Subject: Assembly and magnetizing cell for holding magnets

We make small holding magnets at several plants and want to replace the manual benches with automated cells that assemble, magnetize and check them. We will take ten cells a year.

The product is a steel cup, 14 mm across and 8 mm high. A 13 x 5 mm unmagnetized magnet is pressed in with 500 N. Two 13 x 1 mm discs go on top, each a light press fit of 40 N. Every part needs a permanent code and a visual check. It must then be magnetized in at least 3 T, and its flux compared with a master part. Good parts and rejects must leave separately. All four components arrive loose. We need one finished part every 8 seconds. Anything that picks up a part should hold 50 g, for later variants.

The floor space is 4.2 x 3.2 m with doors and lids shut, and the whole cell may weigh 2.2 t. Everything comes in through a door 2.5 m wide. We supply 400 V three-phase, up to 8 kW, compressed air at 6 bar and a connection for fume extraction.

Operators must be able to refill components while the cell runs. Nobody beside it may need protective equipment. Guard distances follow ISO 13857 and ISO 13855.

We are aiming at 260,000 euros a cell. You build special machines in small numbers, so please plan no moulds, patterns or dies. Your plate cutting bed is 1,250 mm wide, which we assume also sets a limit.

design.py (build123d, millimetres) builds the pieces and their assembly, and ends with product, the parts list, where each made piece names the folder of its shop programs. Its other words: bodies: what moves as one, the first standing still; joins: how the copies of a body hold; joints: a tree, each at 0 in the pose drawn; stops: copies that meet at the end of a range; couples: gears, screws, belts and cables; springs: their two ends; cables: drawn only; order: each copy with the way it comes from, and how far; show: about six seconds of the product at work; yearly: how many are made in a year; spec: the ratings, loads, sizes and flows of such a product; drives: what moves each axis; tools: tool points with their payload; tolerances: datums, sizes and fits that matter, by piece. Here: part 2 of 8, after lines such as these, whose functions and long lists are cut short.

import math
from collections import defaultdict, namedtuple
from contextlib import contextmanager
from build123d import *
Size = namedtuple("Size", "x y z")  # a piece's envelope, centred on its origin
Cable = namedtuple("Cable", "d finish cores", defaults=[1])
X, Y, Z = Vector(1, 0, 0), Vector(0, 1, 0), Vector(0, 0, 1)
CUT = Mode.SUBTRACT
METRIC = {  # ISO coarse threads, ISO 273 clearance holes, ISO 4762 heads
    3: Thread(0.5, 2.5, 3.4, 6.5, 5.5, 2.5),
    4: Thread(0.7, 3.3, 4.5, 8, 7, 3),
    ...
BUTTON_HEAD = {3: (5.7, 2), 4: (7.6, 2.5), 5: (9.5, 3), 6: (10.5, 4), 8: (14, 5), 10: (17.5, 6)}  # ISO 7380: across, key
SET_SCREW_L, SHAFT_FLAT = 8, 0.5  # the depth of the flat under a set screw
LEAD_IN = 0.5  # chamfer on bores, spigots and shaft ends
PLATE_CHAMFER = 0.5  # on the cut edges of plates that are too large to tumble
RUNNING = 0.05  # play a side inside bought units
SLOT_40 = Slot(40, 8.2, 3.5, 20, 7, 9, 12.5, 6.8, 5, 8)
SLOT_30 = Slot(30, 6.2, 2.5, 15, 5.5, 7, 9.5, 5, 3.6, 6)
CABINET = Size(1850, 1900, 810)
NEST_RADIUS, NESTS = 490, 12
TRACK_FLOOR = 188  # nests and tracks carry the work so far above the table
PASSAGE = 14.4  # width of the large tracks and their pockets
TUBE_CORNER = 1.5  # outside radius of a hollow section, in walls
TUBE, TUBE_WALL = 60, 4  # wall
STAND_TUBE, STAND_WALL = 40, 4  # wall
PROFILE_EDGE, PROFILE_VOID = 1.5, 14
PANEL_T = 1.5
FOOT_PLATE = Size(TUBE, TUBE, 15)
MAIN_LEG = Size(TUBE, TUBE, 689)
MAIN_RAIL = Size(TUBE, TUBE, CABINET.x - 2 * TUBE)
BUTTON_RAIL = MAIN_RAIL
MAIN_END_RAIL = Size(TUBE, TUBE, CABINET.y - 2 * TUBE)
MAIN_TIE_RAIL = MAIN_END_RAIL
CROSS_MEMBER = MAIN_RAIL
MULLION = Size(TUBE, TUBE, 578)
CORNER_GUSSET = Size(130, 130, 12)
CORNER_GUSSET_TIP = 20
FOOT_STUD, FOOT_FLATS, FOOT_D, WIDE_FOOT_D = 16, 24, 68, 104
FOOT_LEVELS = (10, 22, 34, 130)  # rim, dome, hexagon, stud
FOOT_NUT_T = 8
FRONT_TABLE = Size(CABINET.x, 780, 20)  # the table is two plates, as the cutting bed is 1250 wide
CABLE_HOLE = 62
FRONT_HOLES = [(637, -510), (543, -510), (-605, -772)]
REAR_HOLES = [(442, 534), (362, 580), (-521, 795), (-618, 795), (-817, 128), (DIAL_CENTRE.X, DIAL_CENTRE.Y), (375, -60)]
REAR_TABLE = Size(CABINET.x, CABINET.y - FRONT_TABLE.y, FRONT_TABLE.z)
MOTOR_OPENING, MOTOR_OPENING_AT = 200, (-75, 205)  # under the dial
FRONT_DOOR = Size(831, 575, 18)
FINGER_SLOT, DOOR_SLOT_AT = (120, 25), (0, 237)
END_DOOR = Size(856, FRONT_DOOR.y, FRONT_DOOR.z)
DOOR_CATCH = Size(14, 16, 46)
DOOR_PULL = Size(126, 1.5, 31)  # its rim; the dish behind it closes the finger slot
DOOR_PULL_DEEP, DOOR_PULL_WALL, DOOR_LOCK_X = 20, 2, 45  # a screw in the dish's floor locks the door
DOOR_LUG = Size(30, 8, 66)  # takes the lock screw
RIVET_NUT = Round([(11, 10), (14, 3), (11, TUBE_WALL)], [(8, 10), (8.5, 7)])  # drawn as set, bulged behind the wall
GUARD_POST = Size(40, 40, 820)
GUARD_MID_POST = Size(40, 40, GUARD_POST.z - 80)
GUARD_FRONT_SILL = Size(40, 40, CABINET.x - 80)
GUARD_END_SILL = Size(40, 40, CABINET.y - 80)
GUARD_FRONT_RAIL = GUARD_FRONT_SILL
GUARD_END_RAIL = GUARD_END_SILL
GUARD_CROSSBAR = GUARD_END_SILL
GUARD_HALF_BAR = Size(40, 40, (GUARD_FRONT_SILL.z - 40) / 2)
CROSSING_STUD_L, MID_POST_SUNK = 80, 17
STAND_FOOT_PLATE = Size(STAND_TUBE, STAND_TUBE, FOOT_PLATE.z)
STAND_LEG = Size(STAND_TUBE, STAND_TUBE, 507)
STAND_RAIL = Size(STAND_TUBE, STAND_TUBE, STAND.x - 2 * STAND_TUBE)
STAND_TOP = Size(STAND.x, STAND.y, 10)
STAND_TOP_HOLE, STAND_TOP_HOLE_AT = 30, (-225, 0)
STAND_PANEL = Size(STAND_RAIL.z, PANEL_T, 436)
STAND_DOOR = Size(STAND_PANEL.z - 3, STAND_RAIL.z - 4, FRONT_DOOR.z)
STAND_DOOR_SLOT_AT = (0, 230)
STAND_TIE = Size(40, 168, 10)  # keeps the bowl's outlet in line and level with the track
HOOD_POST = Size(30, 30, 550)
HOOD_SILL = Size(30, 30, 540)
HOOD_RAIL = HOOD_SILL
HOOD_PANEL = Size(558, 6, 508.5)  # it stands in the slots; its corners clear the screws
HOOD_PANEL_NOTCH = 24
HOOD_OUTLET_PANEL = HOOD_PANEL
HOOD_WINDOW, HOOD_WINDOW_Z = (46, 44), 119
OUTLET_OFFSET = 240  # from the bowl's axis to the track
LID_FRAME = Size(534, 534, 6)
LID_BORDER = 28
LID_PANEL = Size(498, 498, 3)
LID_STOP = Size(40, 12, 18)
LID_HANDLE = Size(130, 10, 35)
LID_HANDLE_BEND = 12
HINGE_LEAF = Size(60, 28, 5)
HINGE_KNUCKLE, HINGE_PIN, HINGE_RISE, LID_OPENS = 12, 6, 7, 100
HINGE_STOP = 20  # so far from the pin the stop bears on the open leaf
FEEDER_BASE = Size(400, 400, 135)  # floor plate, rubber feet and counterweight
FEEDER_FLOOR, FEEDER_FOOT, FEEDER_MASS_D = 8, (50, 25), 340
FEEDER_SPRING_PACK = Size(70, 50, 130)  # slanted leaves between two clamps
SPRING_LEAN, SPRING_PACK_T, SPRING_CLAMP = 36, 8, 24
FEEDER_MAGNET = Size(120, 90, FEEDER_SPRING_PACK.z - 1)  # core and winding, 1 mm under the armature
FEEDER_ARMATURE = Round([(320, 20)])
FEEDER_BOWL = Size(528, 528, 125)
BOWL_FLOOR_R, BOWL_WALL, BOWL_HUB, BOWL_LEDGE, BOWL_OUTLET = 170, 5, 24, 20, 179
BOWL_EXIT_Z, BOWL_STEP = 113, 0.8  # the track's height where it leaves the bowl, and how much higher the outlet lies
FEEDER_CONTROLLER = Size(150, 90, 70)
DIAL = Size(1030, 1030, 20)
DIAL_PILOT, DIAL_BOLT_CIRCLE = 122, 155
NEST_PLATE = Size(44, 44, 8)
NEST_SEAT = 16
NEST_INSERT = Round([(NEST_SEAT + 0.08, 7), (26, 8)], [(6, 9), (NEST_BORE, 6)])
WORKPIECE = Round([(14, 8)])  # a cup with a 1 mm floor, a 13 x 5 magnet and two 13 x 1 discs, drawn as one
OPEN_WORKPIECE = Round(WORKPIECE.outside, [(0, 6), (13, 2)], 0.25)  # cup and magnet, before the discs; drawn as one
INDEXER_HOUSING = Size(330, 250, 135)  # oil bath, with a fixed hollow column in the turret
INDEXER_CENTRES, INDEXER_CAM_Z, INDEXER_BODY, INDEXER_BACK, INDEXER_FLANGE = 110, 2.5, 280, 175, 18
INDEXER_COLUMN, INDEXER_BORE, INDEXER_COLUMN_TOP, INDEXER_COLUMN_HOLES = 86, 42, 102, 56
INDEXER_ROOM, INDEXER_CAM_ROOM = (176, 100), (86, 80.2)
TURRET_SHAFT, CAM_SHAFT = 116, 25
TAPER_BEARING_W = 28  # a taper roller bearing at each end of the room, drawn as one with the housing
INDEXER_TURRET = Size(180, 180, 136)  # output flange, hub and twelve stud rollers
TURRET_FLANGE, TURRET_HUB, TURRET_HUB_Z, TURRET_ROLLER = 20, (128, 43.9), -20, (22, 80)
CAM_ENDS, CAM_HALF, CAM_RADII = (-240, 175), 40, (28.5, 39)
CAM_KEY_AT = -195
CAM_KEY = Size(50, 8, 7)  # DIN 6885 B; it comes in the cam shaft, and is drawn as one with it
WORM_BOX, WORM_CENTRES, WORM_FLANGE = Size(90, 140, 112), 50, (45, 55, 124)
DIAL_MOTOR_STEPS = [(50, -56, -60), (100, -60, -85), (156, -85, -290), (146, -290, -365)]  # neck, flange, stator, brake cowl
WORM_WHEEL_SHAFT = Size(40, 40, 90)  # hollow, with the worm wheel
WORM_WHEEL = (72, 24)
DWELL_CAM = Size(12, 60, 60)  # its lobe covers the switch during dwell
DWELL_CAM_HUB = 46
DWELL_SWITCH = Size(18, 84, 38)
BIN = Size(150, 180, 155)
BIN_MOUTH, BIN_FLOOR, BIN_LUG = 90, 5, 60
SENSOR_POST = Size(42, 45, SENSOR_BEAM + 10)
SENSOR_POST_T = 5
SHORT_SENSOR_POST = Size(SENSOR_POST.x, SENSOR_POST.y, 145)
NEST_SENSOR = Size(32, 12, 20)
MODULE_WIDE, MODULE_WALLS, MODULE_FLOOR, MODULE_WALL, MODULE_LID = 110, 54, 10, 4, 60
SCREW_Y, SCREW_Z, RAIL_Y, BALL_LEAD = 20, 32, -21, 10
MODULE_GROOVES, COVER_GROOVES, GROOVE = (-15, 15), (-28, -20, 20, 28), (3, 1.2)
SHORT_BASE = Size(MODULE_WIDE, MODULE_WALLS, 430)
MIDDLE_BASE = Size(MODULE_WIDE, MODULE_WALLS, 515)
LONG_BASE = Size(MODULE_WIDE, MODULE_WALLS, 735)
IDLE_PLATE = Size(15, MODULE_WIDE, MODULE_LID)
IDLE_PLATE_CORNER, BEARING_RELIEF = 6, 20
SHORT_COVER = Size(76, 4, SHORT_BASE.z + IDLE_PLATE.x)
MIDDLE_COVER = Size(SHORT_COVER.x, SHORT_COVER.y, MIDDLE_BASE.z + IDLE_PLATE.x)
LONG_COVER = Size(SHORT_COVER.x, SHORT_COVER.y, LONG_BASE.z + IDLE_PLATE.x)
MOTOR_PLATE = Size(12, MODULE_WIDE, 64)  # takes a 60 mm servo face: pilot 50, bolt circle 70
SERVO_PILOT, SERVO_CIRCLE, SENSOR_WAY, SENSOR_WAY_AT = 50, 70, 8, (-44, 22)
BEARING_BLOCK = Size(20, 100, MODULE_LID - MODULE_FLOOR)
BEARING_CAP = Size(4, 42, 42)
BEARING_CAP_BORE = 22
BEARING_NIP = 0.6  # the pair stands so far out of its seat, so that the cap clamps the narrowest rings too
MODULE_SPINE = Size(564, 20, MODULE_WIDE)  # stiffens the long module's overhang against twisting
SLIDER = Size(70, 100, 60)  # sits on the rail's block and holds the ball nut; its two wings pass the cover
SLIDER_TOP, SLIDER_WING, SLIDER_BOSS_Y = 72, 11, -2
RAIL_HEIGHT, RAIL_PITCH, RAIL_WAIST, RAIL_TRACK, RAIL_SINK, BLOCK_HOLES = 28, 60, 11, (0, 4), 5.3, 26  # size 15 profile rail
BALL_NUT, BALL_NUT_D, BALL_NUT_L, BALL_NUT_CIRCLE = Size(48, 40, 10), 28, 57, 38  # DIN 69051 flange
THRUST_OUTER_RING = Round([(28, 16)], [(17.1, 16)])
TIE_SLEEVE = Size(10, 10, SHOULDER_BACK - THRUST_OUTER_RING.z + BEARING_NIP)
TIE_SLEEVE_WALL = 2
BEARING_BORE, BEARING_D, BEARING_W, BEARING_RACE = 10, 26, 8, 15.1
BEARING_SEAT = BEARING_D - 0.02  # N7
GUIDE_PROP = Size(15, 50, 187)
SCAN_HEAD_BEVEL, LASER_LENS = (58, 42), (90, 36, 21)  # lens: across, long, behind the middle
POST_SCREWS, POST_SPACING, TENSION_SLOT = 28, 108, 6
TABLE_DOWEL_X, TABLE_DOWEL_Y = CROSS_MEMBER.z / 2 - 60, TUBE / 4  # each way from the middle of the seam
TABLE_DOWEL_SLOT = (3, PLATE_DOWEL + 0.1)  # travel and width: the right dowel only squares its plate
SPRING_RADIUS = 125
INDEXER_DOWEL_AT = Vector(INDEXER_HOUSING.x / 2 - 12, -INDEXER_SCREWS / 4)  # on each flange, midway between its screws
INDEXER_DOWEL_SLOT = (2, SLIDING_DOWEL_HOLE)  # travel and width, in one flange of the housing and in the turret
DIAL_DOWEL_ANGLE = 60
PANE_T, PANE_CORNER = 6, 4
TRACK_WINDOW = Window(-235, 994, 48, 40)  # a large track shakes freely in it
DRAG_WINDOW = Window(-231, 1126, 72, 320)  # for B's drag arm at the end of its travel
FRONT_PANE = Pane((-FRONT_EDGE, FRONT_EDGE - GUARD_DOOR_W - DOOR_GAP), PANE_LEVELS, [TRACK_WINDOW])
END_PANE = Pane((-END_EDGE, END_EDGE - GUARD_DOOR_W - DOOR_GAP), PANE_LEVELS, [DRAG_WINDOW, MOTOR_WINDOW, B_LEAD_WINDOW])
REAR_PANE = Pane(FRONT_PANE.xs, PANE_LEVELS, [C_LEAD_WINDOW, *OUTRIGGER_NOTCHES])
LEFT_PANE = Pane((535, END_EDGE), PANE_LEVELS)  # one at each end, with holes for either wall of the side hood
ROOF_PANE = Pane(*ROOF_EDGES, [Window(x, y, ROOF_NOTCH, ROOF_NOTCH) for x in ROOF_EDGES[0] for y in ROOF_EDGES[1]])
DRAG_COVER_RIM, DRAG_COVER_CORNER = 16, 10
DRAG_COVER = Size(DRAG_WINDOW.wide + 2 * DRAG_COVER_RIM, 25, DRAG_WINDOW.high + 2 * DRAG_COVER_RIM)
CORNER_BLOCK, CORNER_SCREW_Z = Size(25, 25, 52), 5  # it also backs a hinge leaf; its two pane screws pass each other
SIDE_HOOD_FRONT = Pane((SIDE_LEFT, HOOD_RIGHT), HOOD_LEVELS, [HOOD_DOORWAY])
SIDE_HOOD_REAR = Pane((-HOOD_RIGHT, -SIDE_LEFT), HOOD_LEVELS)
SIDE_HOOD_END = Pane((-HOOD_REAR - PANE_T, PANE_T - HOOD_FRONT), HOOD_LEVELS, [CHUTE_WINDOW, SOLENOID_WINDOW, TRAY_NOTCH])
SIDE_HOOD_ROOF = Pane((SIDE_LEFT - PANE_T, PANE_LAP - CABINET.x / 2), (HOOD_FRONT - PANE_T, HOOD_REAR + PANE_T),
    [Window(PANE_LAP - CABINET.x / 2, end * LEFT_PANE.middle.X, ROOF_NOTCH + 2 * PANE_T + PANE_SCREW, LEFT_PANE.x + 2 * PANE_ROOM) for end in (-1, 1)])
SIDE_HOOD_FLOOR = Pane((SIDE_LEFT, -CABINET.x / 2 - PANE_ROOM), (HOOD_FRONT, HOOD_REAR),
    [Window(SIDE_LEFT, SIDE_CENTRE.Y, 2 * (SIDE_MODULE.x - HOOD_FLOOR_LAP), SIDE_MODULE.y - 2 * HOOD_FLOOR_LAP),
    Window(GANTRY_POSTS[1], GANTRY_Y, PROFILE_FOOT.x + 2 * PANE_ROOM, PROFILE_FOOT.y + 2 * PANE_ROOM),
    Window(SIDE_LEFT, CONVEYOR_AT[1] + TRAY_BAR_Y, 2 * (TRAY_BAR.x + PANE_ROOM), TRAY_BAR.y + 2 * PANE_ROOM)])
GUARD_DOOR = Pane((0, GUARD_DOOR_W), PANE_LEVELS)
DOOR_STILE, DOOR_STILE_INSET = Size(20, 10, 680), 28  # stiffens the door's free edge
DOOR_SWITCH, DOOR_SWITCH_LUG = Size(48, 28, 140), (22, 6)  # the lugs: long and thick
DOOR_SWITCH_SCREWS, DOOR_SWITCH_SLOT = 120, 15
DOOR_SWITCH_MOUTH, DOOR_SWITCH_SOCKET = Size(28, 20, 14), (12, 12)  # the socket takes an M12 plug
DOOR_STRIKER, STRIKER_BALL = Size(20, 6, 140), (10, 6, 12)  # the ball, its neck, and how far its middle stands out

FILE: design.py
# ---- Laser shroud: the beam runs in a telescopic steel cover, and ends under a plate that the nests pass in a groove
LASER_ANGLE = 150
SHROUD_PLATE, SHROUD_CORNER = Size(160, 170, 20), 20
SHROUD_GROOVE, SHROUD_APERTURE = ((-23, 16), TRACK_FLOOR + WORKPIECE.z + 2 - GUIDE_PROP.z), 20  # the groove's walls from the nest, and its depth
SHROUD_PROP_X, SHROUD_SCREWS_SUNK = 45, 12
BEAM_COVER = Size(112, 112, 134)  # as fitted
BEAM_COVER_TURNS, BEAM_COVER_TOP = 13, 100  # its band's turns, and the highest across
BEAM_COVER_SEAT, BEAM_COVER_SEAT_CORNER, BEAM_COVER_SEAT_AT = Size(114, 114, 4), 40, (-8, -5)  # under the lens
FUME_PORT, FUME_SOCKET, FUME_HOSE_AT = 7, 15, (-817, 149)  # across; so far the hose is pushed in; in a large hole of the table
FUME_HOSE = Cable(10, "grey rubber")

SAME_SHAPE = {  # one shape in a second finish
    "Dark base": "Short base",
    "Dark cover": "Short cover",
    "Dark motor cover": "Motor cover",
    "Dark post": "Post",
    "Dark post rib": "Post rib",
    "Side foot plate": "Foot plate",
}


# ==== Features that many pieces share


def block(xs, ys, zs, mode=Mode.ADD):
    """A box between two values on each axis; one number is a width about zero."""
    spans = [sorted(s) if isinstance(s, tuple) else (-s / 2, s / 2) for s in (xs, ys, zs)]
    with Locations(tuple((a + b) / 2 for a, b in spans)):
        Box(*(b - a for a, b in spans), mode=mode)


def barrel(d, start, end, axis=Z, at=(0, 0, 0), mode=Mode.ADD):
    """A cylinder from start to end along an axis through a point."""
    with Locations(Plane(Vector(at) + axis * ((start + end) / 2), z_dir=axis)):
        Cylinder(d / 2, abs(end - start), mode=mode)


def revolved(points):
    """The solid that (radius, z) points sweep about z."""
    return Solid.revolve(Face(Wire.make_polygon([(r, 0, z) for r, z in points])), 360, Axis.Z)


def seat(d, depth, mouth, way):
    """A bore with a lead-in, from its mouth along way."""
    tool = revolved([(0, 0), (d / 2 + LEAD_IN, 0), (d / 2, LEAD_IN), (d / 2, depth), (0, depth)])
    add(Plane(mouth, z_dir=way) * tool, mode=CUT)


def plate_edges(piece, axis=Axis.Z):
    """The edges round a plate and its openings, on both faces."""
    faces = piece.faces().sort_by(axis)
    return faces[0].edges() + faces[-1].edges()


def shaft_flat(d, start, end):
    """The flat toward +y on which a set screw bears."""
    block(d, (d / 2 - SHAFT_FLAT, d), (start, end), CUT)


def sunk_slots(face, places, through):
    """Tensioning slots along x for sunk M5 screws; the face's z points into the metal."""
    for width, depth in ((METRIC[5].clear, through), (METRIC[5].sink, 5.5)):
        with BuildSketch(face) as slot, Locations(*places):
            SlotCenterToCenter(TENSION_SLOT, width)
        extrude(slot.sketch, amount=depth, mode=CUT)


def bevelled(side, corner, start, end):
    """A square motor body along z with its corners cut."""
    with BuildSketch(Plane.XY.offset(start)) as outline:
        Rectangle(side, side)
        chamfer(outline.vertices(), corner)
    extrude(outline.sketch, amount=end - start)


def stepped(steps, inside=False, mouth=LEAD_IN):
    """(radius, z) up a stepped shaft or bore, with a lead-in at each open end."""
    z, points = -sum(length for _, length in steps) / 2, []
    for d, length in steps:
        points += [(d / 2, z), (d / 2, z + length)]
        z += length
    flare = 1 if inside else -1
    (r0, z0), (r1, z1) = points[0], points[-1]
    first = [(r0 + flare * LEAD_IN, z0), (r0, z0 + LEAD_IN)] if r0 else [(0, z0)]
    last = [(r1, z1 - mouth), (r1 + flare * mouth, z1)] if r1 else [(0, z1)]
    return first + points[1:-1] + last


def half_section(piece):
    return stepped(piece.outside) + stepped(piece.inside or [(0, piece.z)], True, piece.mouth or LEAD_IN)[::-1]


def gusset(wide, high, tip, toe=0):
    """Corners of a rib whose square corner is at the lower left."""
    w, h = wide / 2, high / 2
    return [(-w, -h), (w, -h), *([(w, toe - h)] if toe else []), (tip - w, h), (-w, h)]


def folded_section(size, t, flanges):
    """Sheet on Plane.YZ: a web at the bottom, and a flange up from its -y edge or from both. Inside radius t."""
    with BuildSketch(Plane.YZ) as section:
        for inset, mode in ((0, Mode.ADD), (t, CUT)):
            with Locations((0 if flanges == 2 else size.y / 2, size.z / 2)):
                RectangleRounded(size.y * (3 - flanges) - 2 * inset, 2 * size.z - 2 * inset, 2 * t - inset, mode=mode)
        Rectangle(size.y, size.z, mode=Mode.INTERSECT)
    return section.sketch


def tube_section(side, wall):
    with BuildSketch() as section:
        RectangleRounded(side, side, TUBE_CORNER * wall)
        RectangleRounded(side - 2 * wall, side - 2 * wall, (TUBE_CORNER - 1) * wall, mode=CUT)
    return section.sketch


def profile_section(size, slot, rounded=False):
    """A T-slot profile of one or more cells; a rounded one has its quarter round toward +x +y and two slots."""
    half = [(slot.mouth / 2, 0), (slot.mouth / 2, -slot.lip), (slot.wide / 2, -slot.lip), (slot.wide / 2, -slot.flank), (slot.floor / 2, -slot.deep)]
    tee = [(-u, v) for u, v in half] + half[::-1]
    nx, ny = round(size.x / slot.cell), round(size.y / slot.cell)
    with BuildSketch() as section:
        Rectangle(size.x, size.y)
        corners = section.vertices().sort_by(lambda v: v.X + v.Y)
        fillet(corners[:3], PROFILE_EDGE)
        fillet(section.vertices().sort_by(lambda v: v.X + v.Y)[-1], 0.75 * slot.cell if rounded else PROFILE_EDGE)
        for angle in (90, 180) if rounded else (0, 90, 180, 270):
            count, out = (nx, size.y / 2) if angle % 180 == 0 else (ny, size.x / 2)
            with Locations(*[Rot(0, 0, angle) * Pos((k - (count - 1) / 2) * slot.cell, out) for k in range(count)]):
                Polygon(*tee, align=None, mode=CUT)
        with GridLocations(slot.cell, slot.cell, nx, ny):
            Circle(slot.core / 2, mode=CUT)
        if not rounded:
            with GridLocations(size.x - 1.8 * slot.corner, size.y - 1.8 * slot.corner, 2, 2):
                Rectangle(slot.corner, slot.corner, mode=CUT)
        if ny > 1:
            Rectangle(size.x - 2 * slot.lip, PROFILE_VOID, mode=CUT)
        if nx > 1:
            for side in (-1, 1):
                with Locations((0, side * (size.y / 4 + slot.lip))):
                    Rectangle(PROFILE_VOID, size.y / 2 - PROFILE_VOID, mode=CUT)
    return section.sketch


def screw_holes(piece):
    """Cuts the holes that the layout's screws and dowels need in this piece."""
    tools = []
    for hole in HOLES[piece].values():
        r, deep = hole.d / 2, hole.depth
        if hole.sink:
            outline = [(hole.sink / 2, 0), (hole.sink / 2, hole.sink_depth), (r, hole.sink_depth), (r, deep), (0, deep)]
        elif hole.through:
            outline = [(r, 0), (r, deep), (0, deep)]
        else:
            core, drilled = hole.pilot / 2, hole.pilot_depth
            outline = [(r, 0), (r, deep), (core, deep), (core, drilled), (0, drilled + 0.6 * core)]
        tools.append(Plane(hole.at, z_dir=hole.way) * revolved([(0, 0), *outline]))
    if tools:
        add(tools, mode=CUT)


# ==== Fasteners


def hex_socket(key, top, depth):
    with BuildSketch(Plane.XY.offset(top)) as socket:
        RegularPolygon(key / 2, 6, major_radius=False)
    extrude(socket.sketch, amount=-depth, mode=CUT)


def make_cap_screw(m, length):
    with BuildPart() as screw:
        barrel(METRIC[m].head, 0, m)
        barrel(m, -length, 0)
        hex_socket(METRIC[m].key, m, 0.55 * m)
    return screw.part


def make_button_screw(m, length):
    (head, key), high = BUTTON_HEAD[m], 0.55 * m
    with BuildPart() as screw:
        with BuildSketch(Plane.XZ):
            Polygon((0, -length), (m / 2, -length), (m / 2, 0), (head / 2, 0), (head / 2, 0.35 * high), (0.65 * key, high), (0, high), align=None)
        revolve(axis=Axis.Z)
        hex_socket(key, high, 0.6 * high)
    return screw.part


def make_set_screw(m, length):
    with BuildPart() as screw:
        barrel(m, -length, 0)
        chamfer(screw.edges().sort_by(Axis.Z)[0], LEAD_IN)
        hex_socket(m / 2, 0, 0.45 * m)
    return screw.part


def make_dowel(d, length):
    with BuildPart() as pin:
        barrel(d, 0, length)
        chamfer(pin.edges().filter_by(GeomType.CIRCLE), LEAD_IN)
    return pin.part


# ==== Ratings and working heights


# ==== Main cabinet


def make_foot_plate():
    with BuildPart() as piece:
        with BuildSketch():
            RectangleRounded(FOOT_PLATE.x, FOOT_PLATE.y, TUBE_CORNER * TUBE_WALL)
        extrude(amount=FOOT_PLATE.z / 2, both=True)
        screw_holes("Foot plate")
    return piece.part


def make_main_leg():
    with BuildPart() as piece:
        extrude(tube_section(TUBE, TUBE_WALL), amount=MAIN_LEG.z / 2, both=True)
        screw_holes("Main leg")
    return piece.part


def make_main_rail():
    with BuildPart() as piece:
        extrude(tube_section(TUBE, TUBE_WALL), amount=MAIN_RAIL.z / 2, both=True)
        screw_holes("Main rail")
    return piece.part


def make_button_rail():
    with BuildPart() as piece:
        extrude(tube_section(TUBE, TUBE_WALL), amount=BUTTON_RAIL.z / 2, both=True)
        screw_holes("Button rail")
    return piece.part


def make_end_button_rail():
    with BuildPart() as piece:
        extrude(tube_section(TUBE, TUBE_WALL), amount=MAIN_END_RAIL.z / 2, both=True)
        screw_holes("End button rail")
    return piece.part


def make_main_end_rail():
    with BuildPart() as piece:
        extrude(tube_section(TUBE, TUBE_WALL), amount=MAIN_END_RAIL.z / 2, both=True)
        screw_holes("Main end rail")
    return piece.part


def make_main_tie_rail():
    with BuildPart() as piece:
        extrude(tube_section(TUBE, TUBE_WALL), amount=MAIN_TIE_RAIL.z / 2, both=True)
        screw_holes("Main tie rail")
    return piece.part


def make_cross_member():
    with BuildPart() as piece:
        extrude(tube_section(TUBE, TUBE_WALL), amount=CROSS_MEMBER.z / 2, both=True)
        with BuildSketch(Plane.YZ.offset(TUBE / 2)), Locations((0, TABLE_DOWEL_X)), GridLocations(2 * TABLE_DOWEL_Y, 0, 2, 1):
            SlotCenterToCenter(*TABLE_DOWEL_SLOT, rotation=90)
        extrude(amount=-TUBE_WALL, mode=CUT)
        screw_holes("Cross member")
    return piece.part


def make_mullion():
    with BuildPart() as piece:
        extrude(tube_section(TUBE, TUBE_WALL), amount=MULLION.z / 2, both=True)
        screw_holes("Mullion")
    return piece.part


def make_service_mullion():
    with BuildPart() as piece:
        extrude(tube_section(TUBE, TUBE_WALL), amount=MULLION.z / 2, both=True)
        screw_holes("Service mullion")
    return piece.part


def make_corner_gusset():
    with BuildPart() as piece:
        with BuildSketch():
            Polygon(*gusset(CORNER_GUSSET.x, CORNER_GUSSET.y, CORNER_GUSSET_TIP, CORNER_GUSSET_TIP), align=None)
        extrude(amount=CORNER_GUSSET.z / 2, both=True)
        screw_holes("Corner gusset")
    return piece.part


def levelling_foot(d):
    rim, dome, hexagon, top = FOOT_LEVELS
    add(revolved([(0, 0), (d / 2 - 2, 0), (d / 2, 2), (d / 2, rim), (0.42 * d, 1.5 * rim), (FOOT_STUD, dome), (0, dome)]))
    barrel(FOOT_STUD, dome, top)
    with BuildSketch(Plane.XY.offset(dome)) as flats:
        RegularPolygon(FOOT_FLATS / 2, 6, major_radius=False)
    extrude(flats.sketch, amount=hexagon - dome)


def make_levelling_foot():
    with BuildPart() as piece:
        levelling_foot(FOOT_D)
    return piece.part


def make_wide_foot():
    with BuildPart() as piece:
        levelling_foot(WIDE_FOOT_D)
    return piece.part


def make_foot_nut():
    with BuildPart() as piece:
        with BuildSketch():
            RegularPolygon(FOOT_FLATS / 2, 6, major_radius=False)
            Circle(FOOT_STUD / 2, mode=CUT)
        extrude(amount=FOOT_NUT_T)
    return piece.part


def make_front_table():
    with BuildPart() as piece:
        with BuildSketch() as outline:
            Rectangle(FRONT_TABLE.x, FRONT_TABLE.y)
            fillet(outline.vertices().group_by(Axis.Y)[0], TUBE_CORNER * TUBE_WALL)
            with Locations((0, (CABINET.y - FRONT_TABLE.y) / 2)), Locations(*FRONT_HOLES):
                Circle(CABLE_HOLE / 2, mode=CUT)
        extrude(amount=FRONT_TABLE.z / 2, both=True)
        chamfer(plate_edges(piece).sort_by(Axis.Y)[:-2], PLATE_CHAMFER)  # the seam stays square and closes flush
        screw_holes("Front table")
    return piece.part


def make_rear_table():
    with BuildPart() as piece:
        with BuildSketch() as outline:
            Rectangle(REAR_TABLE.x, REAR_TABLE.y)
            fillet(outline.vertices().group_by(Axis.Y)[-1], TUBE_CORNER * TUBE_WALL)
            with Locations((0, (REAR_TABLE.y - CABINET.y) / 2)):
                with Locations(*REAR_HOLES):
                    Circle(CABLE_HOLE / 2, mode=CUT)
                with Locations(MOTOR_OPENING_AT):
                    Circle(MOTOR_OPENING / 2, mode=CUT)
        extrude(amount=REAR_TABLE.z / 2, both=True)
        seam = plate_edges(piece).group_by(Axis.Y)[0].sort_by(Axis.Z)[-1]  # square on top; its lower edge leads the plate in past the front one
        chamfer(plate_edges(piece) - [seam], PLATE_CHAMFER)
        screw_holes("Rear table")
    return piece.part


def finger_slot(size, at):
    with BuildSketch(Plane.XY.offset(-size.z / 2)) as slot, Locations(at):
        SlotOverall(*FINGER_SLOT)
    extrude(slot.sketch, amount=PANEL_T, mode=CUT)


def make_front_door():
    with BuildPart() as piece:
        extrude(folded_section(FRONT_DOOR, PANEL_T, 2), amount=FRONT_DOOR.x / 2, both=True)
        finger_slot(FRONT_DOOR, DOOR_SLOT_AT)
        screw_holes("Front door")
    return piece.part


def make_end_door():
    with BuildPart() as piece:
        extrude(folded_section(END_DOOR, PANEL_T, 2), amount=END_DOOR.x / 2, both=True)
        finger_slot(END_DOOR, DOOR_SLOT_AT)
        screw_holes("End door")
    return piece.part


def make_door_catch():
    with BuildPart() as piece:
        Box(*DOOR_CATCH)
        screw_holes("Door catch")
    return piece.part


def make_door_pull():
    with BuildPart() as piece:
        with BuildSketch(Plane.XZ):
            SlotOverall(DOOR_PULL.x, DOOR_PULL.z)
        extrude(amount=DOOR_PULL.y / 2, both=True)
        with BuildSketch(Plane.XZ):
            SlotOverall(*FINGER_SLOT)
        extrude(amount=-DOOR_PULL_DEEP)
        with BuildSketch(Plane.XZ.offset(DOOR_PULL_WALL)):
            SlotOverall(*(length - 2 * DOOR_PULL_WALL for length in FINGER_SLOT))
        extrude(amount=-DOOR_PULL_DEEP, mode=CUT)
        screw_holes("Door pull")
    return piece.part


def make_door_lug():
    with BuildPart() as piece:
        Box(*DOOR_LUG)
        screw_holes("Door lug")
    return piece.part


def make_rivet_nut():
    with BuildPart() as piece:
        with BuildSketch(Plane.XZ):
            Polygon(*half_section(RIVET_NUT), align=None)
        revolve(axis=Axis.Z)
    return piece.part


# ==== Guard


def make_guard_post():
    with BuildPart() as piece:
        extrude(profile_section(GUARD_POST, SLOT_40, True), amount=GUARD_POST.z / 2, both=True)
        screw_holes("Guard post")
    return piece.part


def make_guard_mid_post():
    with BuildPart() as piece:
        extrude(profile_section(GUARD_MID_POST, SLOT_40), amount=GUARD_MID_POST.z / 2, both=True)
        screw_holes("Guard mid post")
    return piece.part


def make_guard_front_sill():
    with BuildPart() as piece:
        extrude(profile_section(GUARD_FRONT_SILL, SLOT_40), amount=GUARD_FRONT_SILL.z / 2, both=True)
        screw_holes("Guard front sill")
    return piece.part


def make_guard_end_sill():
    with BuildPart() as piece:
        extrude(profile_section(GUARD_END_SILL, SLOT_40), amount=GUARD_END_SILL.z / 2, both=True)
        screw_holes("Guard end sill")
    return piece.part


def make_guard_front_rail():
    with BuildPart() as piece:
        extrude(profile_section(GUARD_FRONT_RAIL, SLOT_40), amount=GUARD_FRONT_RAIL.z / 2, both=True)
        screw_holes("Guard front rail")
    return piece.part


def make_guard_end_rail():
    with BuildPart() as piece:
        extrude(profile_section(GUARD_END_RAIL, SLOT_40), amount=GUARD_END_RAIL.z / 2, both=True)
        screw_holes("Guard end rail")
    return piece.part


def make_guard_crossbar():
    with BuildPart() as piece:
        extrude(profile_section(GUARD_CROSSBAR, SLOT_40), amount=GUARD_CROSSBAR.z / 2, both=True)
        screw_holes("Guard crossbar")
    return piece.part


def make_guard_half_bar():
    with BuildPart() as piece:
        extrude(profile_section(GUARD_HALF_BAR, SLOT_40), amount=GUARD_HALF_BAR.z / 2, both=True)
        screw_holes("Guard half bar")
    return piece.part


def make_crossing_stud():
    with BuildPart() as piece:
        barrel(SLOT_40.screw, -CROSSING_STUD_L, 0)
    return piece.part


def hammer_nut(slot):
    block(0.74 * slot.wide, slot.mouth - 0.2, (slot.lip - slot.flank - 1, 0))
    barrel(slot.mouth - 0.2, 0, slot.lip - 0.5)


def make_hammer_nut_m4():
    with BuildPart() as piece:
        hammer_nut(SLOT_30)
        Hole(2)
    return piece.part


def make_hammer_nut_m6():
    with BuildPart() as piece:
        hammer_nut(SLOT_40)
        Hole(3)
    return piece.part


def pane_sheet(piece, pane):
    with BuildSketch(Plane.XZ) as outline:
        RectangleRounded(pane.x, pane.z, PANE_CORNER)
        for window in pane.windows:
            with Locations((window.x - pane.middle.X, window.z - pane.middle.Z)):
                RectangleRounded(window.wide, window.high, PANE_CORNER, mode=CUT)
    extrude(outline.sketch, amount=PANE_T / 2, both=True)
    chamfer(plate_edges(piece, Axis.Y), PLATE_CHAMFER)


def make_front_pane():
    with BuildPart() as piece:
        pane_sheet(piece, FRONT_PANE)
        screw_holes("Front pane")
    return piece.part


def make_end_pane():
    with BuildPart() as piece:
        pane_sheet(piece, END_PANE)
        screw_holes("End pane")
    return piece.part


def make_rear_pane():
    with BuildPart() as piece:
        pane_sheet(piece, REAR_PANE)
        screw_holes("Rear pane")
    return piece.part


def make_left_pane():
    with BuildPart() as piece:
        pane_sheet(piece, LEFT_PANE)
        screw_holes("Left pane")
    return piece.part


def make_roof_pane():
    with BuildPart() as piece:
        pane_sheet(piece, ROOF_PANE)
    return piece.part


def make_side_hood_front():
    with BuildPart() as piece:
        pane_sheet(piece, SIDE_HOOD_FRONT)
        screw_holes("Side hood front")
    return piece.part


def make_side_hood_rear():
    with BuildPart() as piece:
        pane_sheet(piece, SIDE_HOOD_REAR)
        screw_holes("Side hood rear")
    return piece.part


def make_side_hood_end():
    with BuildPart() as piece:
        pane_sheet(piece, SIDE_HOOD_END)
        screw_holes("Side hood end")
    return piece.part


def make_side_hood_roof():
    with BuildPart() as piece:
        pane_sheet(piece, SIDE_HOOD_ROOF)
        screw_holes("Side hood roof")
    return piece.part


def make_side_hood_floor():
    with BuildPart() as piece:
        pane_sheet(piece, SIDE_HOOD_FLOOR)
        screw_holes("Side hood floor")
    return piece.part


def make_guard_door():
    with BuildPart() as piece:
        pane_sheet(piece, GUARD_DOOR)
        screw_holes("Guard door")
    return piece.part


def make_drag_cover():
    with BuildPart() as piece:
        with BuildSketch(Plane.XZ):
            RectangleRounded(DRAG_COVER.x, DRAG_COVER.z, PANE_CORNER)
        extrude(amount=DRAG_COVER.y / 2, both=True)
        with BuildSketch(Plane.XZ.offset(-DRAG_COVER.y / 2)):
            RectangleRounded(DRAG_WINDOW.wide, DRAG_WINDOW.high, DRAG_COVER_CORNER)
        extrude(amount=DRAG_COVER.y - PANE_T, mode=CUT)
        with BuildSketch(Plane.XZ), Locations((TRACK_WINDOW.x - DRAG_WINDOW.x, TRACK_WINDOW.z - DRAG_WINDOW.z)):
            RectangleRounded(TRACK_WINDOW.wide, TRACK_WINDOW.high, DRAG_COVER_CORNER)
        extrude(amount=DRAG_COVER.y, mode=CUT)
        screw_holes("Drag cover")
    return piece.part


def make_corner_block():
    with BuildPart() as piece:
        Box(*CORNER_BLOCK)
        screw_holes("Corner block")
    return piece.part


def make_door_stile():
    with BuildPart() as piece:
        with BuildSketch():
            RectangleRounded(DOOR_STILE.x, DOOR_STILE.y, PROFILE_EDGE)
        extrude(amount=DOOR_STILE.z / 2, both=True)
        screw_holes("Door stile")
    return piece.part


def make_door_switch():
    with BuildPart() as piece:
        face = DOOR_SWITCH.y / 2
        block(DOOR_SWITCH.x, DOOR_SWITCH.y, DOOR_SWITCH.z - 2 * DOOR_SWITCH_LUG[0])
        block((DOOR_SWITCH.x / 2 - DOOR_SWITCH_LUG[1], DOOR_SWITCH.x / 2), DOOR_SWITCH.y, DOOR_SWITCH.z)
        with BuildSketch(Plane.XZ.offset(face)):
            SlotOverall(DOOR_SWITCH_MOUTH.x, DOOR_SWITCH_MOUTH.z)
        extrude(amount=-DOOR_SWITCH_MOUTH.y, mode=CUT)
        barrel(DOOR_SWITCH_SOCKET[0], face, face + DOOR_SWITCH_SOCKET[1], Y)
        with BuildSketch(Plane.YZ), Locations(*row(Y * DOOR_SWITCH_SCREWS)):
            SlotCenterToCenter(DOOR_SWITCH_SLOT, METRIC[6].clear)
        extrude(amount=DOOR_SWITCH.x, mode=CUT)
    return piece.part


def make_door_striker():
    with BuildPart() as piece:
        ball, neck, out = STRIKER_BALL
        Box(*DOOR_STRIKER)
        barrel(neck, 0, DOOR_STRIKER.y / 2 + out, Y)
        with Locations(Y * (DOOR_STRIKER.y / 2 + out)):
            Sphere(ball / 2)
        screw_holes("Door striker")
    return piece.part


def make_shroud_plate():
    with BuildPart() as piece:
        walls, deep = SHROUD_GROOVE
        with BuildSketch():
            RectangleRounded(SHROUD_PLATE.x, SHROUD_PLATE.y, SHROUD_CORNER)
            Circle(SHROUD_APERTURE / 2, mode=CUT)
        extrude(amount=SHROUD_PLATE.z / 2, both=True)
        with BuildSketch(Plane.XY.offset(SHROUD_PLATE.z / 2)), Locations(BEAM_COVER_SEAT_AT):
            RectangleRounded(BEAM_COVER_SEAT.x, BEAM_COVER_SEAT.y, BEAM_COVER_SEAT_CORNER)
        extrude(amount=-BEAM_COVER_SEAT.z, mode=CUT)
        block(walls, SHROUD_PLATE.y, (-SHROUD_PLATE.z / 2, deep - SHROUD_PLATE.z / 2), CUT)
        screw_holes("Shroud plate")
    return piece.part


def make_beam_cover():
    # a wound steel band whose turns overlap, drawn as steps with a plain bore
    with BuildPart() as piece:
        end, band = BEAM_COVER.z / 2, (BEAM_COVER.x - BEAM_COVER_TOP) / (BEAM_COVER_TURNS - 1)
        for k in range(BEAM_COVER_TURNS):
            barrel(BEAM_COVER.x - k * band, -end, BEAM_COVER.z * (k + 1) / BEAM_COVER_TURNS - end)
        barrel(LASER_LENS[0] + 2 * LEAD_IN, -end, end, mode=CUT)
    return piece.part

# ==== Feeders


def make_stand_foot_plate():
    with BuildPart() as piece:
        with BuildSketch():
            RectangleRounded(STAND_FOOT_PLATE.x, STAND_FOOT_PLATE.y, TUBE_CORNER * STAND_WALL)
        extrude(amount=STAND_FOOT_PLATE.z / 2, both=True)
        screw_holes("Stand foot plate")
    return piece.part


def make_stand_leg():
    with BuildPart() as piece:
        extrude(tube_section(STAND_TUBE, STAND_WALL), amount=STAND_LEG.z / 2, both=True)
    return piece.part


def make_stand_rail():
    with BuildPart() as piece:
        extrude(tube_section(STAND_TUBE, STAND_WALL), amount=STAND_RAIL.z / 2, both=True)
        screw_holes("Stand rail")
    return piece.part


def make_stand_top():
    with BuildPart() as piece:
        with BuildSketch():
            RectangleRounded(STAND_TOP.x, STAND_TOP.y, TUBE_CORNER * STAND_WALL)
            with Locations(STAND_TOP_HOLE_AT):
                Circle(STAND_TOP_HOLE / 2, mode=CUT)
        extrude(amount=STAND_TOP.z / 2, both=True)
        chamfer(plate_edges(piece), PLATE_CHAMFER)
        screw_holes("Stand top")
    return piece.part


def make_stand_panel():
    with BuildPart() as piece:
        Box(*STAND_PANEL)
    return piece.part


def make_stand_door():
    with BuildPart() as piece:
        extrude(folded_section(STAND_DOOR, PANEL_T, 2), amount=STAND_DOOR.x / 2, both=True)
        finger_slot(STAND_DOOR, STAND_DOOR_SLOT_AT)
    return piece.part


def make_stand_tie():
    with BuildPart() as piece:
        Box(*STAND_TIE)
        screw_holes("Stand tie")
    return piece.part


def make_hood_post():
    with BuildPart() as piece:
        extrude(profile_section(HOOD_POST, SLOT_30, True), amount=HOOD_POST.z / 2, both=True)
        screw_holes("Hood post")
    return piece.part


def make_hood_sill():
    with BuildPart() as piece:
        extrude(profile_section(HOOD_SILL, SLOT_30), amount=HOOD_SILL.z / 2, both=True)
        screw_holes("Hood sill")
    return piece.part


def make_hood_rail():
    with BuildPart() as piece:
        extrude(profile_section(HOOD_RAIL, SLOT_30), amount=HOOD_RAIL.z / 2, both=True)
        screw_holes("Hood rail")
    return piece.part


def make_hood_panel():
    with BuildPart() as piece:
        with BuildSketch(Plane.XZ):
            Rectangle(HOOD_PANEL.x, HOOD_PANEL.z)
            with GridLocations(HOOD_PANEL.x, HOOD_PANEL.z, 2, 2):
                Rectangle(HOOD_PANEL_NOTCH, HOOD_PANEL_NOTCH, mode=CUT)
        extrude(amount=HOOD_PANEL.y / 2, both=True)
    return piece.part


def make_hood_outlet_panel():
    with BuildPart() as piece:
        with BuildSketch(Plane.XZ):
            Rectangle(HOOD_OUTLET_PANEL.x, HOOD_OUTLET_PANEL.z)
            with GridLocations(HOOD_OUTLET_PANEL.x, HOOD_OUTLET_PANEL.z, 2, 2):
                Rectangle(HOOD_PANEL_NOTCH, HOOD_PANEL_NOTCH, mode=CUT)
            with Locations((OUTLET_OFFSET, HOOD_WINDOW_Z)):
                Rectangle(*HOOD_WINDOW, mode=CUT)
        extrude(amount=HOOD_OUTLET_PANEL.y / 2, both=True)
    return piece.part


def make_lid_frame():
    with BuildPart() as piece:
        with BuildSketch():
            RectangleRounded(LID_FRAME.x, LID_FRAME.y, 2)
            RectangleRounded(LID_FRAME.x - 2 * LID_BORDER, LID_FRAME.y - 2 * LID_BORDER, 2, mode=CUT)
        extrude(amount=LID_FRAME.z / 2, both=True)
        chamfer(plate_edges(piece), PLATE_CHAMFER)
        screw_holes("Lid frame")
    return piece.part


def make_lid_panel():
    with BuildPart() as piece:
        Box(*LID_PANEL)
        screw_holes("Lid panel")
    return piece.part


def make_lid_stop():
    with BuildPart() as piece:
        Box(*LID_STOP)
        screw_holes("Lid stop")
    return piece.part


def make_lid_handle():
    with BuildPart() as piece:
        with BuildLine(Plane.XZ) as bow:
            x, z = (LID_HANDLE.x - LID_HANDLE.y) / 2, LID_HANDLE.z / 2
            FilletPolyline((-x, -z), (-x, z - LID_HANDLE.y / 2), (x, z - LID_HANDLE.y / 2), (x, -z), radius=LID_HANDLE_BEND)
        with BuildSketch(Plane((-x, 0, -z))):
            Circle(LID_HANDLE.y / 2)
        sweep(path=bow.line)
        screw_holes("Lid handle")
    return piece.part


def make_hinge_fixed_leaf():
    with BuildPart() as piece:
        block(HINGE_LEAF.x, (HINGE_KNUCKLE / 2 + 1, HINGE_LEAF.y), (-HINGE_RISE, HINGE_LEAF.z - HINGE_RISE))
        for end in (-1, 1):
            barrel(HINGE_KNUCKLE, end * HINGE_LEAF.x / 4, end * HINGE_LEAF.x / 2, X)
            block((end * HINGE_LEAF.x / 4, end * HINGE_LEAF.x / 2), (0, HINGE_KNUCKLE), (-HINGE_RISE, HINGE_LEAF.z - HINGE_RISE))
        barrel(HINGE_PIN, -HINGE_LEAF.x / 2, HINGE_LEAF.x / 2, X)
        with BuildSketch(Plane.YZ):  # the stop that the open leaf lies on
            lean = heading(180 - LID_OPENS)
            face = [lean * k + Vector(lean.Y, -lean.X) * (HINGE_LEAF.z - HINGE_RISE) for k in (HINGE_RISE, HINGE_STOP)]
            Polygon((HINGE_RISE, -HINGE_LEAF.z), (HINGE_KNUCKLE - 1, -HINGE_LEAF.z), (HINGE_KNUCKLE - 1, HINGE_LEAF.z), face[1], face[0],
                (HINGE_RISE, HINGE_LEAF.z), align=None)
        extrude(amount=HINGE_LEAF.x / 6, both=True)
        screw_holes("Hinge fixed leaf")
    return piece.part


def make_hinge_lid_leaf():
    with BuildPart() as piece:
        block(HINGE_LEAF.x, (-HINGE_LEAF.y, -HINGE_KNUCKLE / 2 - 1), (-HINGE_RISE, HINGE_LEAF.z - HINGE_RISE))
        block(HINGE_LEAF.x / 2 - 2 * RUNNING, (-HINGE_KNUCKLE, 0), (-HINGE_RISE + 2, HINGE_LEAF.z - HINGE_RISE))
        barrel(HINGE_KNUCKLE, RUNNING - HINGE_LEAF.x / 4, HINGE_LEAF.x / 4 - RUNNING, X)
        barrel(HINGE_PIN + 2 * RUNNING, -HINGE_LEAF.x / 2, HINGE_LEAF.x / 2, X, mode=CUT)
        screw_holes("Hinge lid leaf")
    return piece.part


def make_feeder_base():
    # the whole drive, with its spring packs, magnet and armature, drawn as one
    with BuildPart() as piece:
        bottom = -FEEDER_BASE.z / 2
        barrel(FEEDER_BASE.x, bottom, bottom + FEEDER_FLOOR)
        for spot in ring(FEEDER_MASS_D - 2 * FEEDER_FOOT[0], 4, 45):
            barrel(FEEDER_FOOT[0], bottom, 0, at=spot)
        barrel(FEEDER_MASS_D, bottom + FEEDER_FLOOR + FEEDER_FOOT[1], FEEDER_BASE.z / 2)
        for way in QUARTERS:  # the spring packs
            with BuildSketch(Plane(way * SPRING_RADIUS + Z * (FEEDER_SPRING_PACK.z / 2 - bottom), Z.cross(way), way)):
                Polygon(*[(s * SPRING_LEAN / 2 + t * SPRING_PACK_T / 2, -s * FEEDER_SPRING_PACK.z / 2) for s, t in ((1, -1), (1, 1), (-1, 1), (-1, -1))],
                    align=None)
                with Locations(*[(s * SPRING_LEAN / 2, s * (SPRING_CLAMP - FEEDER_SPRING_PACK.z) / 2) for s in (-1, 1)]):
                    Rectangle(SPRING_CLAMP, SPRING_CLAMP)
            extrude(amount=FEEDER_SPRING_PACK.y / 2, both=True)
        with Locations(Z * (FEEDER_MAGNET.z / 2 - bottom)):
            Box(FEEDER_MAGNET.x, FEEDER_MAGNET.y / 2, FEEDER_MAGNET.z)
            Box(0.7 * FEEDER_MAGNET.x, FEEDER_MAGNET.y, FEEDER_MAGNET.z / 2)
        barrel(FEEDER_ARMATURE.x, FEEDER_SPRING_PACK.z - bottom, FEEDER_SPRING_PACK.z + FEEDER_ARMATURE.z - bottom)
        screw_holes("Feeder base")
    return piece.part


def make_feeder_bowl():
    with BuildPart() as piece:
        bottom, rim = -FEEDER_BOWL.z / 2, FEEDER_BOWL.x / 2
        wall_at = lambda z: BOWL_FLOOR_R + (rim - BOWL_WALL - BOWL_FLOOR_R) * (z - BOWL_WALL) / (FEEDER_BOWL.z - BOWL_WALL)
        outline = [(0, 0), (BOWL_FLOOR_R + 2, 0), (rim, FEEDER_BOWL.z), (wall_at(FEEDER_BOWL.z), FEEDER_BOWL.z), (BOWL_FLOOR_R, BOWL_WALL),
            (BOWL_HUB, BOWL_HUB), (0, BOWL_HUB)]
        add(revolved([(r, bottom + z) for r, z in outline]))
        ledge = []
        for k in range(49):  # three turns
            z = 2 * BOWL_WALL + 2 + (BOWL_EXIT_Z + BOWL_STEP - 2 * BOWL_WALL - 2.2) * k / 48
            section = [(wall_at(z) - BOWL_LEDGE, z), (wall_at(z) + 2, z), (wall_at(z - 3) + 2, z - 3), (wall_at(z) - BOWL_LEDGE, z - 3)]
            ledge.append(Wire.make_polygon([heading(22.5 * k) * r + Z * (bottom + h) for r, h in section]))
        add(Solid.make_loft(ledge))
        with Locations((OUTLET_OFFSET, 0, bottom + BOWL_EXIT_Z)):
            block(BOWL_HUB, (-BOWL_WALL, BOWL_OUTLET), (-8, 8))
            block(PASSAGE, (-BOWL_HUB, BOWL_OUTLET), (BOWL_STEP, BOWL_HUB), CUT)
        screw_holes("Feeder bowl")
    return piece.part


def make_feeder_controller():
    with BuildPart() as piece:
        Box(*FEEDER_CONTROLLER)
        for end in (-1, 1):
            block((end * (FEEDER_CONTROLLER.x / 2 - 20), end * FEEDER_CONTROLLER.x / 2), FEEDER_CONTROLLER.y,
                (-FEEDER_CONTROLLER.z / 2, FEEDER_CONTROLLER.z / 2 - 3), CUT)
        screw_holes("Feeder controller")
    return piece.part


# ==== Dial and indexer


def make_dial():
    with BuildPart() as piece:
        Cylinder(DIAL.x / 2, DIAL.z)
        Hole(DIAL_PILOT / 2)
        chamfer(plate_edges(piece), PLATE_CHAMFER)
        screw_holes("Dial")
    return piece.part


def make_nest_plate():
    with BuildPart() as piece:
        with BuildSketch():
            RectangleRounded(NEST_PLATE.x, NEST_PLATE.y, 3)
        extrude(amount=NEST_PLATE.z / 2, both=True)
        seat(NEST_SEAT, NEST_PLATE.z, (0, 0, NEST_PLATE.z / 2), -Z)
        screw_holes("Nest plate")
    return piece.part


def make_nest_insert():
    with BuildPart() as piece:
        with BuildSketch(Plane.XZ):
            Polygon(*half_section(NEST_INSERT), align=None)
        revolve(axis=Axis.Z)
    return piece.part


def make_workpiece():
    with BuildPart() as piece:
        with BuildSketch(Plane.XZ):
            Polygon(*half_section(WORKPIECE), align=None)
        revolve(axis=Axis.Z)
    return piece.part


def make_open_workpiece():
    with BuildPart() as piece:
        Cylinder(OPEN_WORKPIECE.x / 2, OPEN_WORKPIECE.z)
        chamfer(piece.edges().sort_by(Axis.Z)[0], LEAD_IN)
        add(revolved([*stepped(OPEN_WORKPIECE.inside, True, OPEN_WORKPIECE.mouth)[1:], (0, OPEN_WORKPIECE.z / 2)]), mode=CUT)
    return piece.part


def make_indexer_housing():
    with BuildPart() as piece:
        bottom = -INDEXER_HOUSING.z / 2
        block(INDEXER_BODY, (-INDEXER_HOUSING.y / 2, INDEXER_BACK), INDEXER_HOUSING.z)
        fillet(piece.edges().filter_by(Axis.Z), INDEXER_FLANGE)
        block(INDEXER_HOUSING.x, (-INDEXER_HOUSING.y / 2, INDEXER_CENTRES / 2), (bottom, bottom + INDEXER_FLANGE))
        between = INDEXER_ROOM[1] / 2 - TAPER_BEARING_W
        barrel(INDEXER_ROOM[0], INDEXER_CAM_Z - between, INDEXER_CAM_Z + between, mode=CUT)
        barrel(TURRET_SHAFT + 2 * RUNNING, INDEXER_CAM_Z - INDEXER_ROOM[1] / 2, INDEXER_HOUSING.z / 2, mode=CUT)
        barrel(INDEXER_CAM_ROOM[0], -INDEXER_CAM_ROOM[1] / 2, INDEXER_CAM_ROOM[1] / 2, X, (0, INDEXER_CENTRES, INDEXER_CAM_Z), CUT)
        barrel(CAM_SHAFT + 2 * RUNNING, -INDEXER_HOUSING.x / 2, INDEXER_HOUSING.x / 2, X, (0, INDEXER_CENTRES, INDEXER_CAM_Z), CUT)
        barrel(INDEXER_COLUMN, bottom, INDEXER_COLUMN_TOP)
        barrel(INDEXER_BORE, bottom, INDEXER_COLUMN_TOP, mode=CUT)
        for spot in ring(INDEXER_COLUMN_HOLES, 8, 22.5):
            barrel(6, INDEXER_COLUMN_TOP - 12, INDEXER_COLUMN_TOP, at=spot, mode=CUT)
        with BuildSketch(Plane.XY.offset(bottom)), Locations(INDEXER_DOWEL_AT):
            SlotCenterToCenter(*INDEXER_DOWEL_SLOT)
        extrude(amount=INDEXER_FLANGE, mode=CUT)
        screw_holes("Indexer housing")
    return piece.part


def make_indexer_turret():
    with BuildPart() as piece:
        barrel(TURRET_SHAFT, -INDEXER_TURRET.z / 2, INDEXER_TURRET.z / 2)
        barrel(INDEXER_TURRET.x, INDEXER_TURRET.z / 2 - TURRET_FLANGE, INDEXER_TURRET.z / 2)
        barrel(DIAL_PILOT - 0.04, INDEXER_TURRET.z / 2, INDEXER_TURRET.z / 2 + 6)
        chamfer(piece.edges().sort_by(Axis.Z)[-1], 1)
        barrel(TURRET_HUB[0], TURRET_HUB_Z - TURRET_HUB[1] / 2, TURRET_HUB_Z + TURRET_HUB[1] / 2)
        for way in ring(2, NESTS, 15):
            barrel(TURRET_ROLLER[0], TURRET_SHAFT / 2, TURRET_ROLLER[1], way, (0, 0, TURRET_HUB_Z))
        barrel(INDEXER_COLUMN + 1, -INDEXER_TURRET.z, INDEXER_TURRET.z, mode=CUT)
        with BuildSketch(Plane.XY.offset(INDEXER_TURRET.z / 2)), PolarLocations(DIAL_BOLT_CIRCLE / 2, 1, DIAL_DOWEL_ANGLE + 90):
            SlotCenterToCenter(*INDEXER_DOWEL_SLOT)
        extrude(amount=-TURRET_FLANGE / 2, mode=CUT)
        screw_holes("Indexer turret")
    return piece.part


def make_indexer_cam():
    # globoidal cam on its shaft, drawn at the roots of its ribs
    with BuildPart() as piece:
        with BuildSketch():
            with BuildLine():
                ThreePointArc((-CAM_HALF, CAM_RADII[1]), (0, CAM_RADII[0]), (CAM_HALF, CAM_RADII[1]))
                Polyline((CAM_HALF, CAM_RADII[1]), (CAM_HALF, 0), (-CAM_HALF, 0), (-CAM_HALF, CAM_RADII[1]))
            make_face()
        revolve(axis=Axis.X)
        barrel(CAM_SHAFT, *CAM_ENDS, X)
        with Locations((CAM_KEY_AT, 0, CAM_SHAFT / 2 - 0.5)):
            Box(*CAM_KEY)
    return piece.part


def make_dial_gearmotor():
    # worm box on the cam shaft, with the brake motor hanging under it
    with BuildPart() as piece:
        block(WORM_BOX.x, (-WORM_BOX.z / 2 + 16, WORM_BOX.y - WORM_BOX.z / 2), WORM_BOX.z - 32)
        block(WORM_BOX.x - 20, (WORM_CENTRES - 25, WORM_CENTRES + 25), (-WORM_BOX.z / 2, 0))
        barrel(WORM_FLANGE[2] - 16, *WORM_FLANGE[:2], X)
        block(WORM_FLANGE[:2], WORM_CENTRES, WORM_FLANGE[2] - 6)
        for d, start, end in DIAL_MOTOR_STEPS:
            barrel(d, start, end, at=(0, WORM_CENTRES, 0))
        block((-90, 0), (WORM_CENTRES - 35, WORM_CENTRES + 35), (-220, -140))  # terminal box
        barrel(WORM_WHEEL_SHAFT.x + 2 * RUNNING, -WORM_BOX.x, WORM_BOX.x, X, mode=CUT)
        barrel(WORM_WHEEL[0] + 1, -WORM_WHEEL[1] / 2 - RUNNING, WORM_WHEEL[1] / 2 + RUNNING, X, mode=CUT)
        screw_holes("Dial gearmotor")
    return piece.part


def make_worm_wheel_shaft():
    with BuildPart() as piece:
        barrel(WORM_WHEEL_SHAFT.x, -WORM_WHEEL_SHAFT.z / 2, WORM_WHEEL_SHAFT.z / 2, X)
        barrel(WORM_WHEEL[0], -WORM_WHEEL[1] / 2, WORM_WHEEL[1] / 2, X)
        barrel(CAM_SHAFT, -WORM_WHEEL_SHAFT.z, WORM_WHEEL_SHAFT.z, X, mode=CUT)
        block(WORM_WHEEL_SHAFT.z, CAM_KEY.y, (0, CAM_SHAFT / 2 + 3.3), CUT)
    return piece.part


def make_dwell_cam():
    with BuildPart() as piece:
        with BuildSketch(Plane.YZ) as outline:
            Circle(DWELL_CAM.y / 2)
            Polygon((0, 0), (-DWELL_CAM.y, -DWELL_CAM.y), (DWELL_CAM.y, -DWELL_CAM.y), align=None, mode=Mode.INTERSECT)
            Circle(DWELL_CAM_HUB / 2)
            fillet(outline.vertices().filter_by(lambda v: abs(math.hypot(v.X, v.Y) - DWELL_CAM_HUB / 2) < 0.01 and v.Y < -1), 3.5)
        extrude(amount=DWELL_CAM.x / 2, both=True)
        seat(CAM_SHAFT, DWELL_CAM.x, (DWELL_CAM.x / 2, 0, 0), -X)
        screw_holes("Dwell cam")
    return piece.part


def make_dwell_switch():
    with BuildPart() as piece:
        Box(*DWELL_SWITCH)
        screw_holes("Dwell switch")
    return piece.part


def bin_body(front):
    """A bin on two lugs, whose mouth reaches so far toward -y."""
    Box(BIN.x, BIN.x, BIN.z)
    with BuildSketch(Plane.XY.offset(-BIN.z / 2)) as lugs:
        RectangleRounded(BIN_LUG, BIN.y, BIN_FLOOR)
    extrude(lugs.sketch, amount=BIN_FLOOR)
    block(BIN_MOUTH, (-front, BIN_MOUTH / 2), (BIN_FLOOR - BIN.z / 2, BIN.z / 2), CUT)


def make_bin():
    with BuildPart() as piece:
        bin_body(BIN_MOUTH / 2)
        screw_holes("Bin")
    return piece.part


def make_front_bin():
    with BuildPart() as piece:
        bin_body(BIN.x / 2 - BIN_FLOOR)  # open beyond the dial's rim, under the guide plate
        screw_holes("Front bin")
    return piece.part


def make_sensor_post():
    with BuildPart() as piece:
        extrude(folded_section(SENSOR_POST, SENSOR_POST_T, 1), amount=SENSOR_POST.x / 2, both=True)
        screw_holes("Sensor post")
    return piece.part


def make_short_sensor_post():
    with BuildPart() as piece:
        extrude(folded_section(SHORT_SENSOR_POST, SENSOR_POST_T, 1), amount=SHORT_SENSOR_POST.x / 2, both=True)
        screw_holes("Short sensor post")
    return piece.part


def make_nest_sensor():
    with BuildPart() as piece:
        Box(*NEST_SENSOR)
        screw_holes("Nest sensor")
    return piece.part


# ==== Screw modules: x along the travel toward the motor, z out of the back


def module_section():
    with BuildSketch() as section:
        Rectangle(MODULE_WIDE, MODULE_WALLS)
        with Locations((0, MODULE_FLOOR)):
            RectangleRounded(MODULE_WIDE - 2 * MODULE_WALL, MODULE_WALLS, 0.8, mode=CUT)
        with Locations(*[(side * MODULE_WIDE / 2, y) for side in (-1, 1) for y in MODULE_GROOVES]):
            Rectangle(2 * GROOVE[1], GROOVE[0], mode=CUT)
    return section.sketch


def cover_section():
    with BuildSketch() as section:
        Rectangle(SHORT_COVER.x, SHORT_COVER.y)
        chamfer(section.vertices().group_by(Axis.Y)[-1], 2)
        with Locations(*[(x, SHORT_COVER.y / 2) for x in COVER_GROOVES]):
            Rectangle(GROOVE[0], 2 * GROOVE[1], mode=CUT)
    return section.sketch


def make_short_base():
    with BuildPart() as piece:
        extrude(module_section(), amount=SHORT_BASE.z / 2, both=True)
        screw_holes("Short base")
    return piece.part


def make_middle_base():
    with BuildPart() as piece:
        extrude(module_section(), amount=MIDDLE_BASE.z / 2, both=True)
        screw_holes("Middle base")
    return piece.part


def make_long_base():
    with BuildPart() as piece:
        extrude(module_section(), amount=LONG_BASE.z / 2, both=True)
        screw_holes("Long base")
    return piece.part


def make_module_spine():
    with BuildPart() as piece:
        Box(*MODULE_SPINE)
        screw_holes("Module spine")
    return piece.part


def make_idle_plate():
    with BuildPart() as piece:
        with BuildSketch(Plane.YZ) as outline:
            Rectangle(IDLE_PLATE.y, IDLE_PLATE.z)
            chamfer(outline.vertices().group_by(Axis.Y)[-1], IDLE_PLATE_CORNER)
        extrude(amount=IDLE_PLATE.x / 2, both=True)
        mouth = (IDLE_PLATE.x / 2, SCREW_Y, SCREW_Z - IDLE_PLATE.z / 2)
        seat(BEARING_SEAT, BEARING_W + 1, mouth, -X)
        seat(BEARING_RELIEF, BEARING_W + 4, mouth, -X)
        screw_holes("Idle plate")
    return piece.part


def make_short_cover():
    with BuildPart() as piece:
        extrude(cover_section(), amount=SHORT_COVER.z / 2, both=True)
        screw_holes("Short cover")
    return piece.part


def make_middle_cover():
    with BuildPart() as piece:
        extrude(cover_section(), amount=MIDDLE_COVER.z / 2, both=True)
        screw_holes("Middle cover")
    return piece.part


def make_long_cover():
    with BuildPart() as piece:
        extrude(cover_section(), amount=LONG_COVER.z / 2, both=True)
        screw_holes("Long cover")
    return piece.part


def make_motor_plate():
    with BuildPart() as piece:
        with BuildSketch(Plane.YZ):
            RectangleRounded(MOTOR_PLATE.y, MOTOR_PLATE.z, 6)
        extrude(amount=MOTOR_PLATE.x / 2, both=True)
        seat(SERVO_PILOT, MOTOR_PLATE.x, (MOTOR_PLATE.x / 2, SCREW_Y, 0), -X)
        barrel(SENSOR_WAY, -MOTOR_PLATE.x, MOTOR_PLATE.x, X, (0, SENSOR_WAY_AT[0], SENSOR_WAY_AT[1] - SCREW_Z), CUT)
        screw_holes("Motor plate")
    return piece.part


def make_bearing_block():
    with BuildPart() as piece:
        Box(*BEARING_BLOCK)
        middle = (MODULE_LID + MODULE_FLOOR) / 2
        seat(THRUST_OUTER_RING.x, THRUST_OUTER_RING.z - BEARING_NIP, (BEARING_BLOCK.x / 2, SCREW_Y, SCREW_Z - middle), -X)
        barrel(BEARING_CAP_BORE, -BEARING_BLOCK.x, BEARING_BLOCK.x, X, (0, SCREW_Y, SCREW_Z - middle), CUT)
        barrel(SENSOR_WAY, -BEARING_BLOCK.x, BEARING_BLOCK.x, X, (0, SENSOR_WAY_AT[0], SENSOR_WAY_AT[1] - middle), CUT)
        screw_holes("Bearing block")
    return piece.part


def make_bearing_cap():
    with BuildPart() as piece:
        with BuildSketch(Plane.YZ):
            RectangleRounded(BEARING_CAP.y, BEARING_CAP.z, 4)
            Circle(BEARING_CAP_BORE / 2, mode=CUT)
        extrude(amount=BEARING_CAP.x / 2, both=True)
        screw_holes("Bearing cap")
    return piece.part


def make_tie_sleeve():
    with BuildPart() as piece:
        Cylinder(TIE_SLEEVE.x / 2, TIE_SLEEVE.z)
        Hole(TIE_SLEEVE.x / 2 - TIE_SLEEVE_WALL)
    return piece.part


def make_slider():
    with BuildPart() as piece:
        Box(*SLIDER)
        with Locations((0, 0, SLIDER.z / 2 - SLIDER_TOP)):
            block(SLIDER.x, SLIDER.y - 2 * SLIDER_WING, (MODULE_WALLS, SLIDER_TOP), CUT)
            block(SLIDER.x, (-SLIDER.y / 2, SLIDER_BOSS_Y), (0, MODULE_FLOOR + RAIL_HEIGHT), CUT)
        seat(BALL_NUT_D, SLIDER.x, (SLIDER.x / 2, SCREW_Y, SCREW_Z + SLIDER.z / 2 - SLIDER_TOP), -X)
        screw_holes("Slider")
    return piece.part
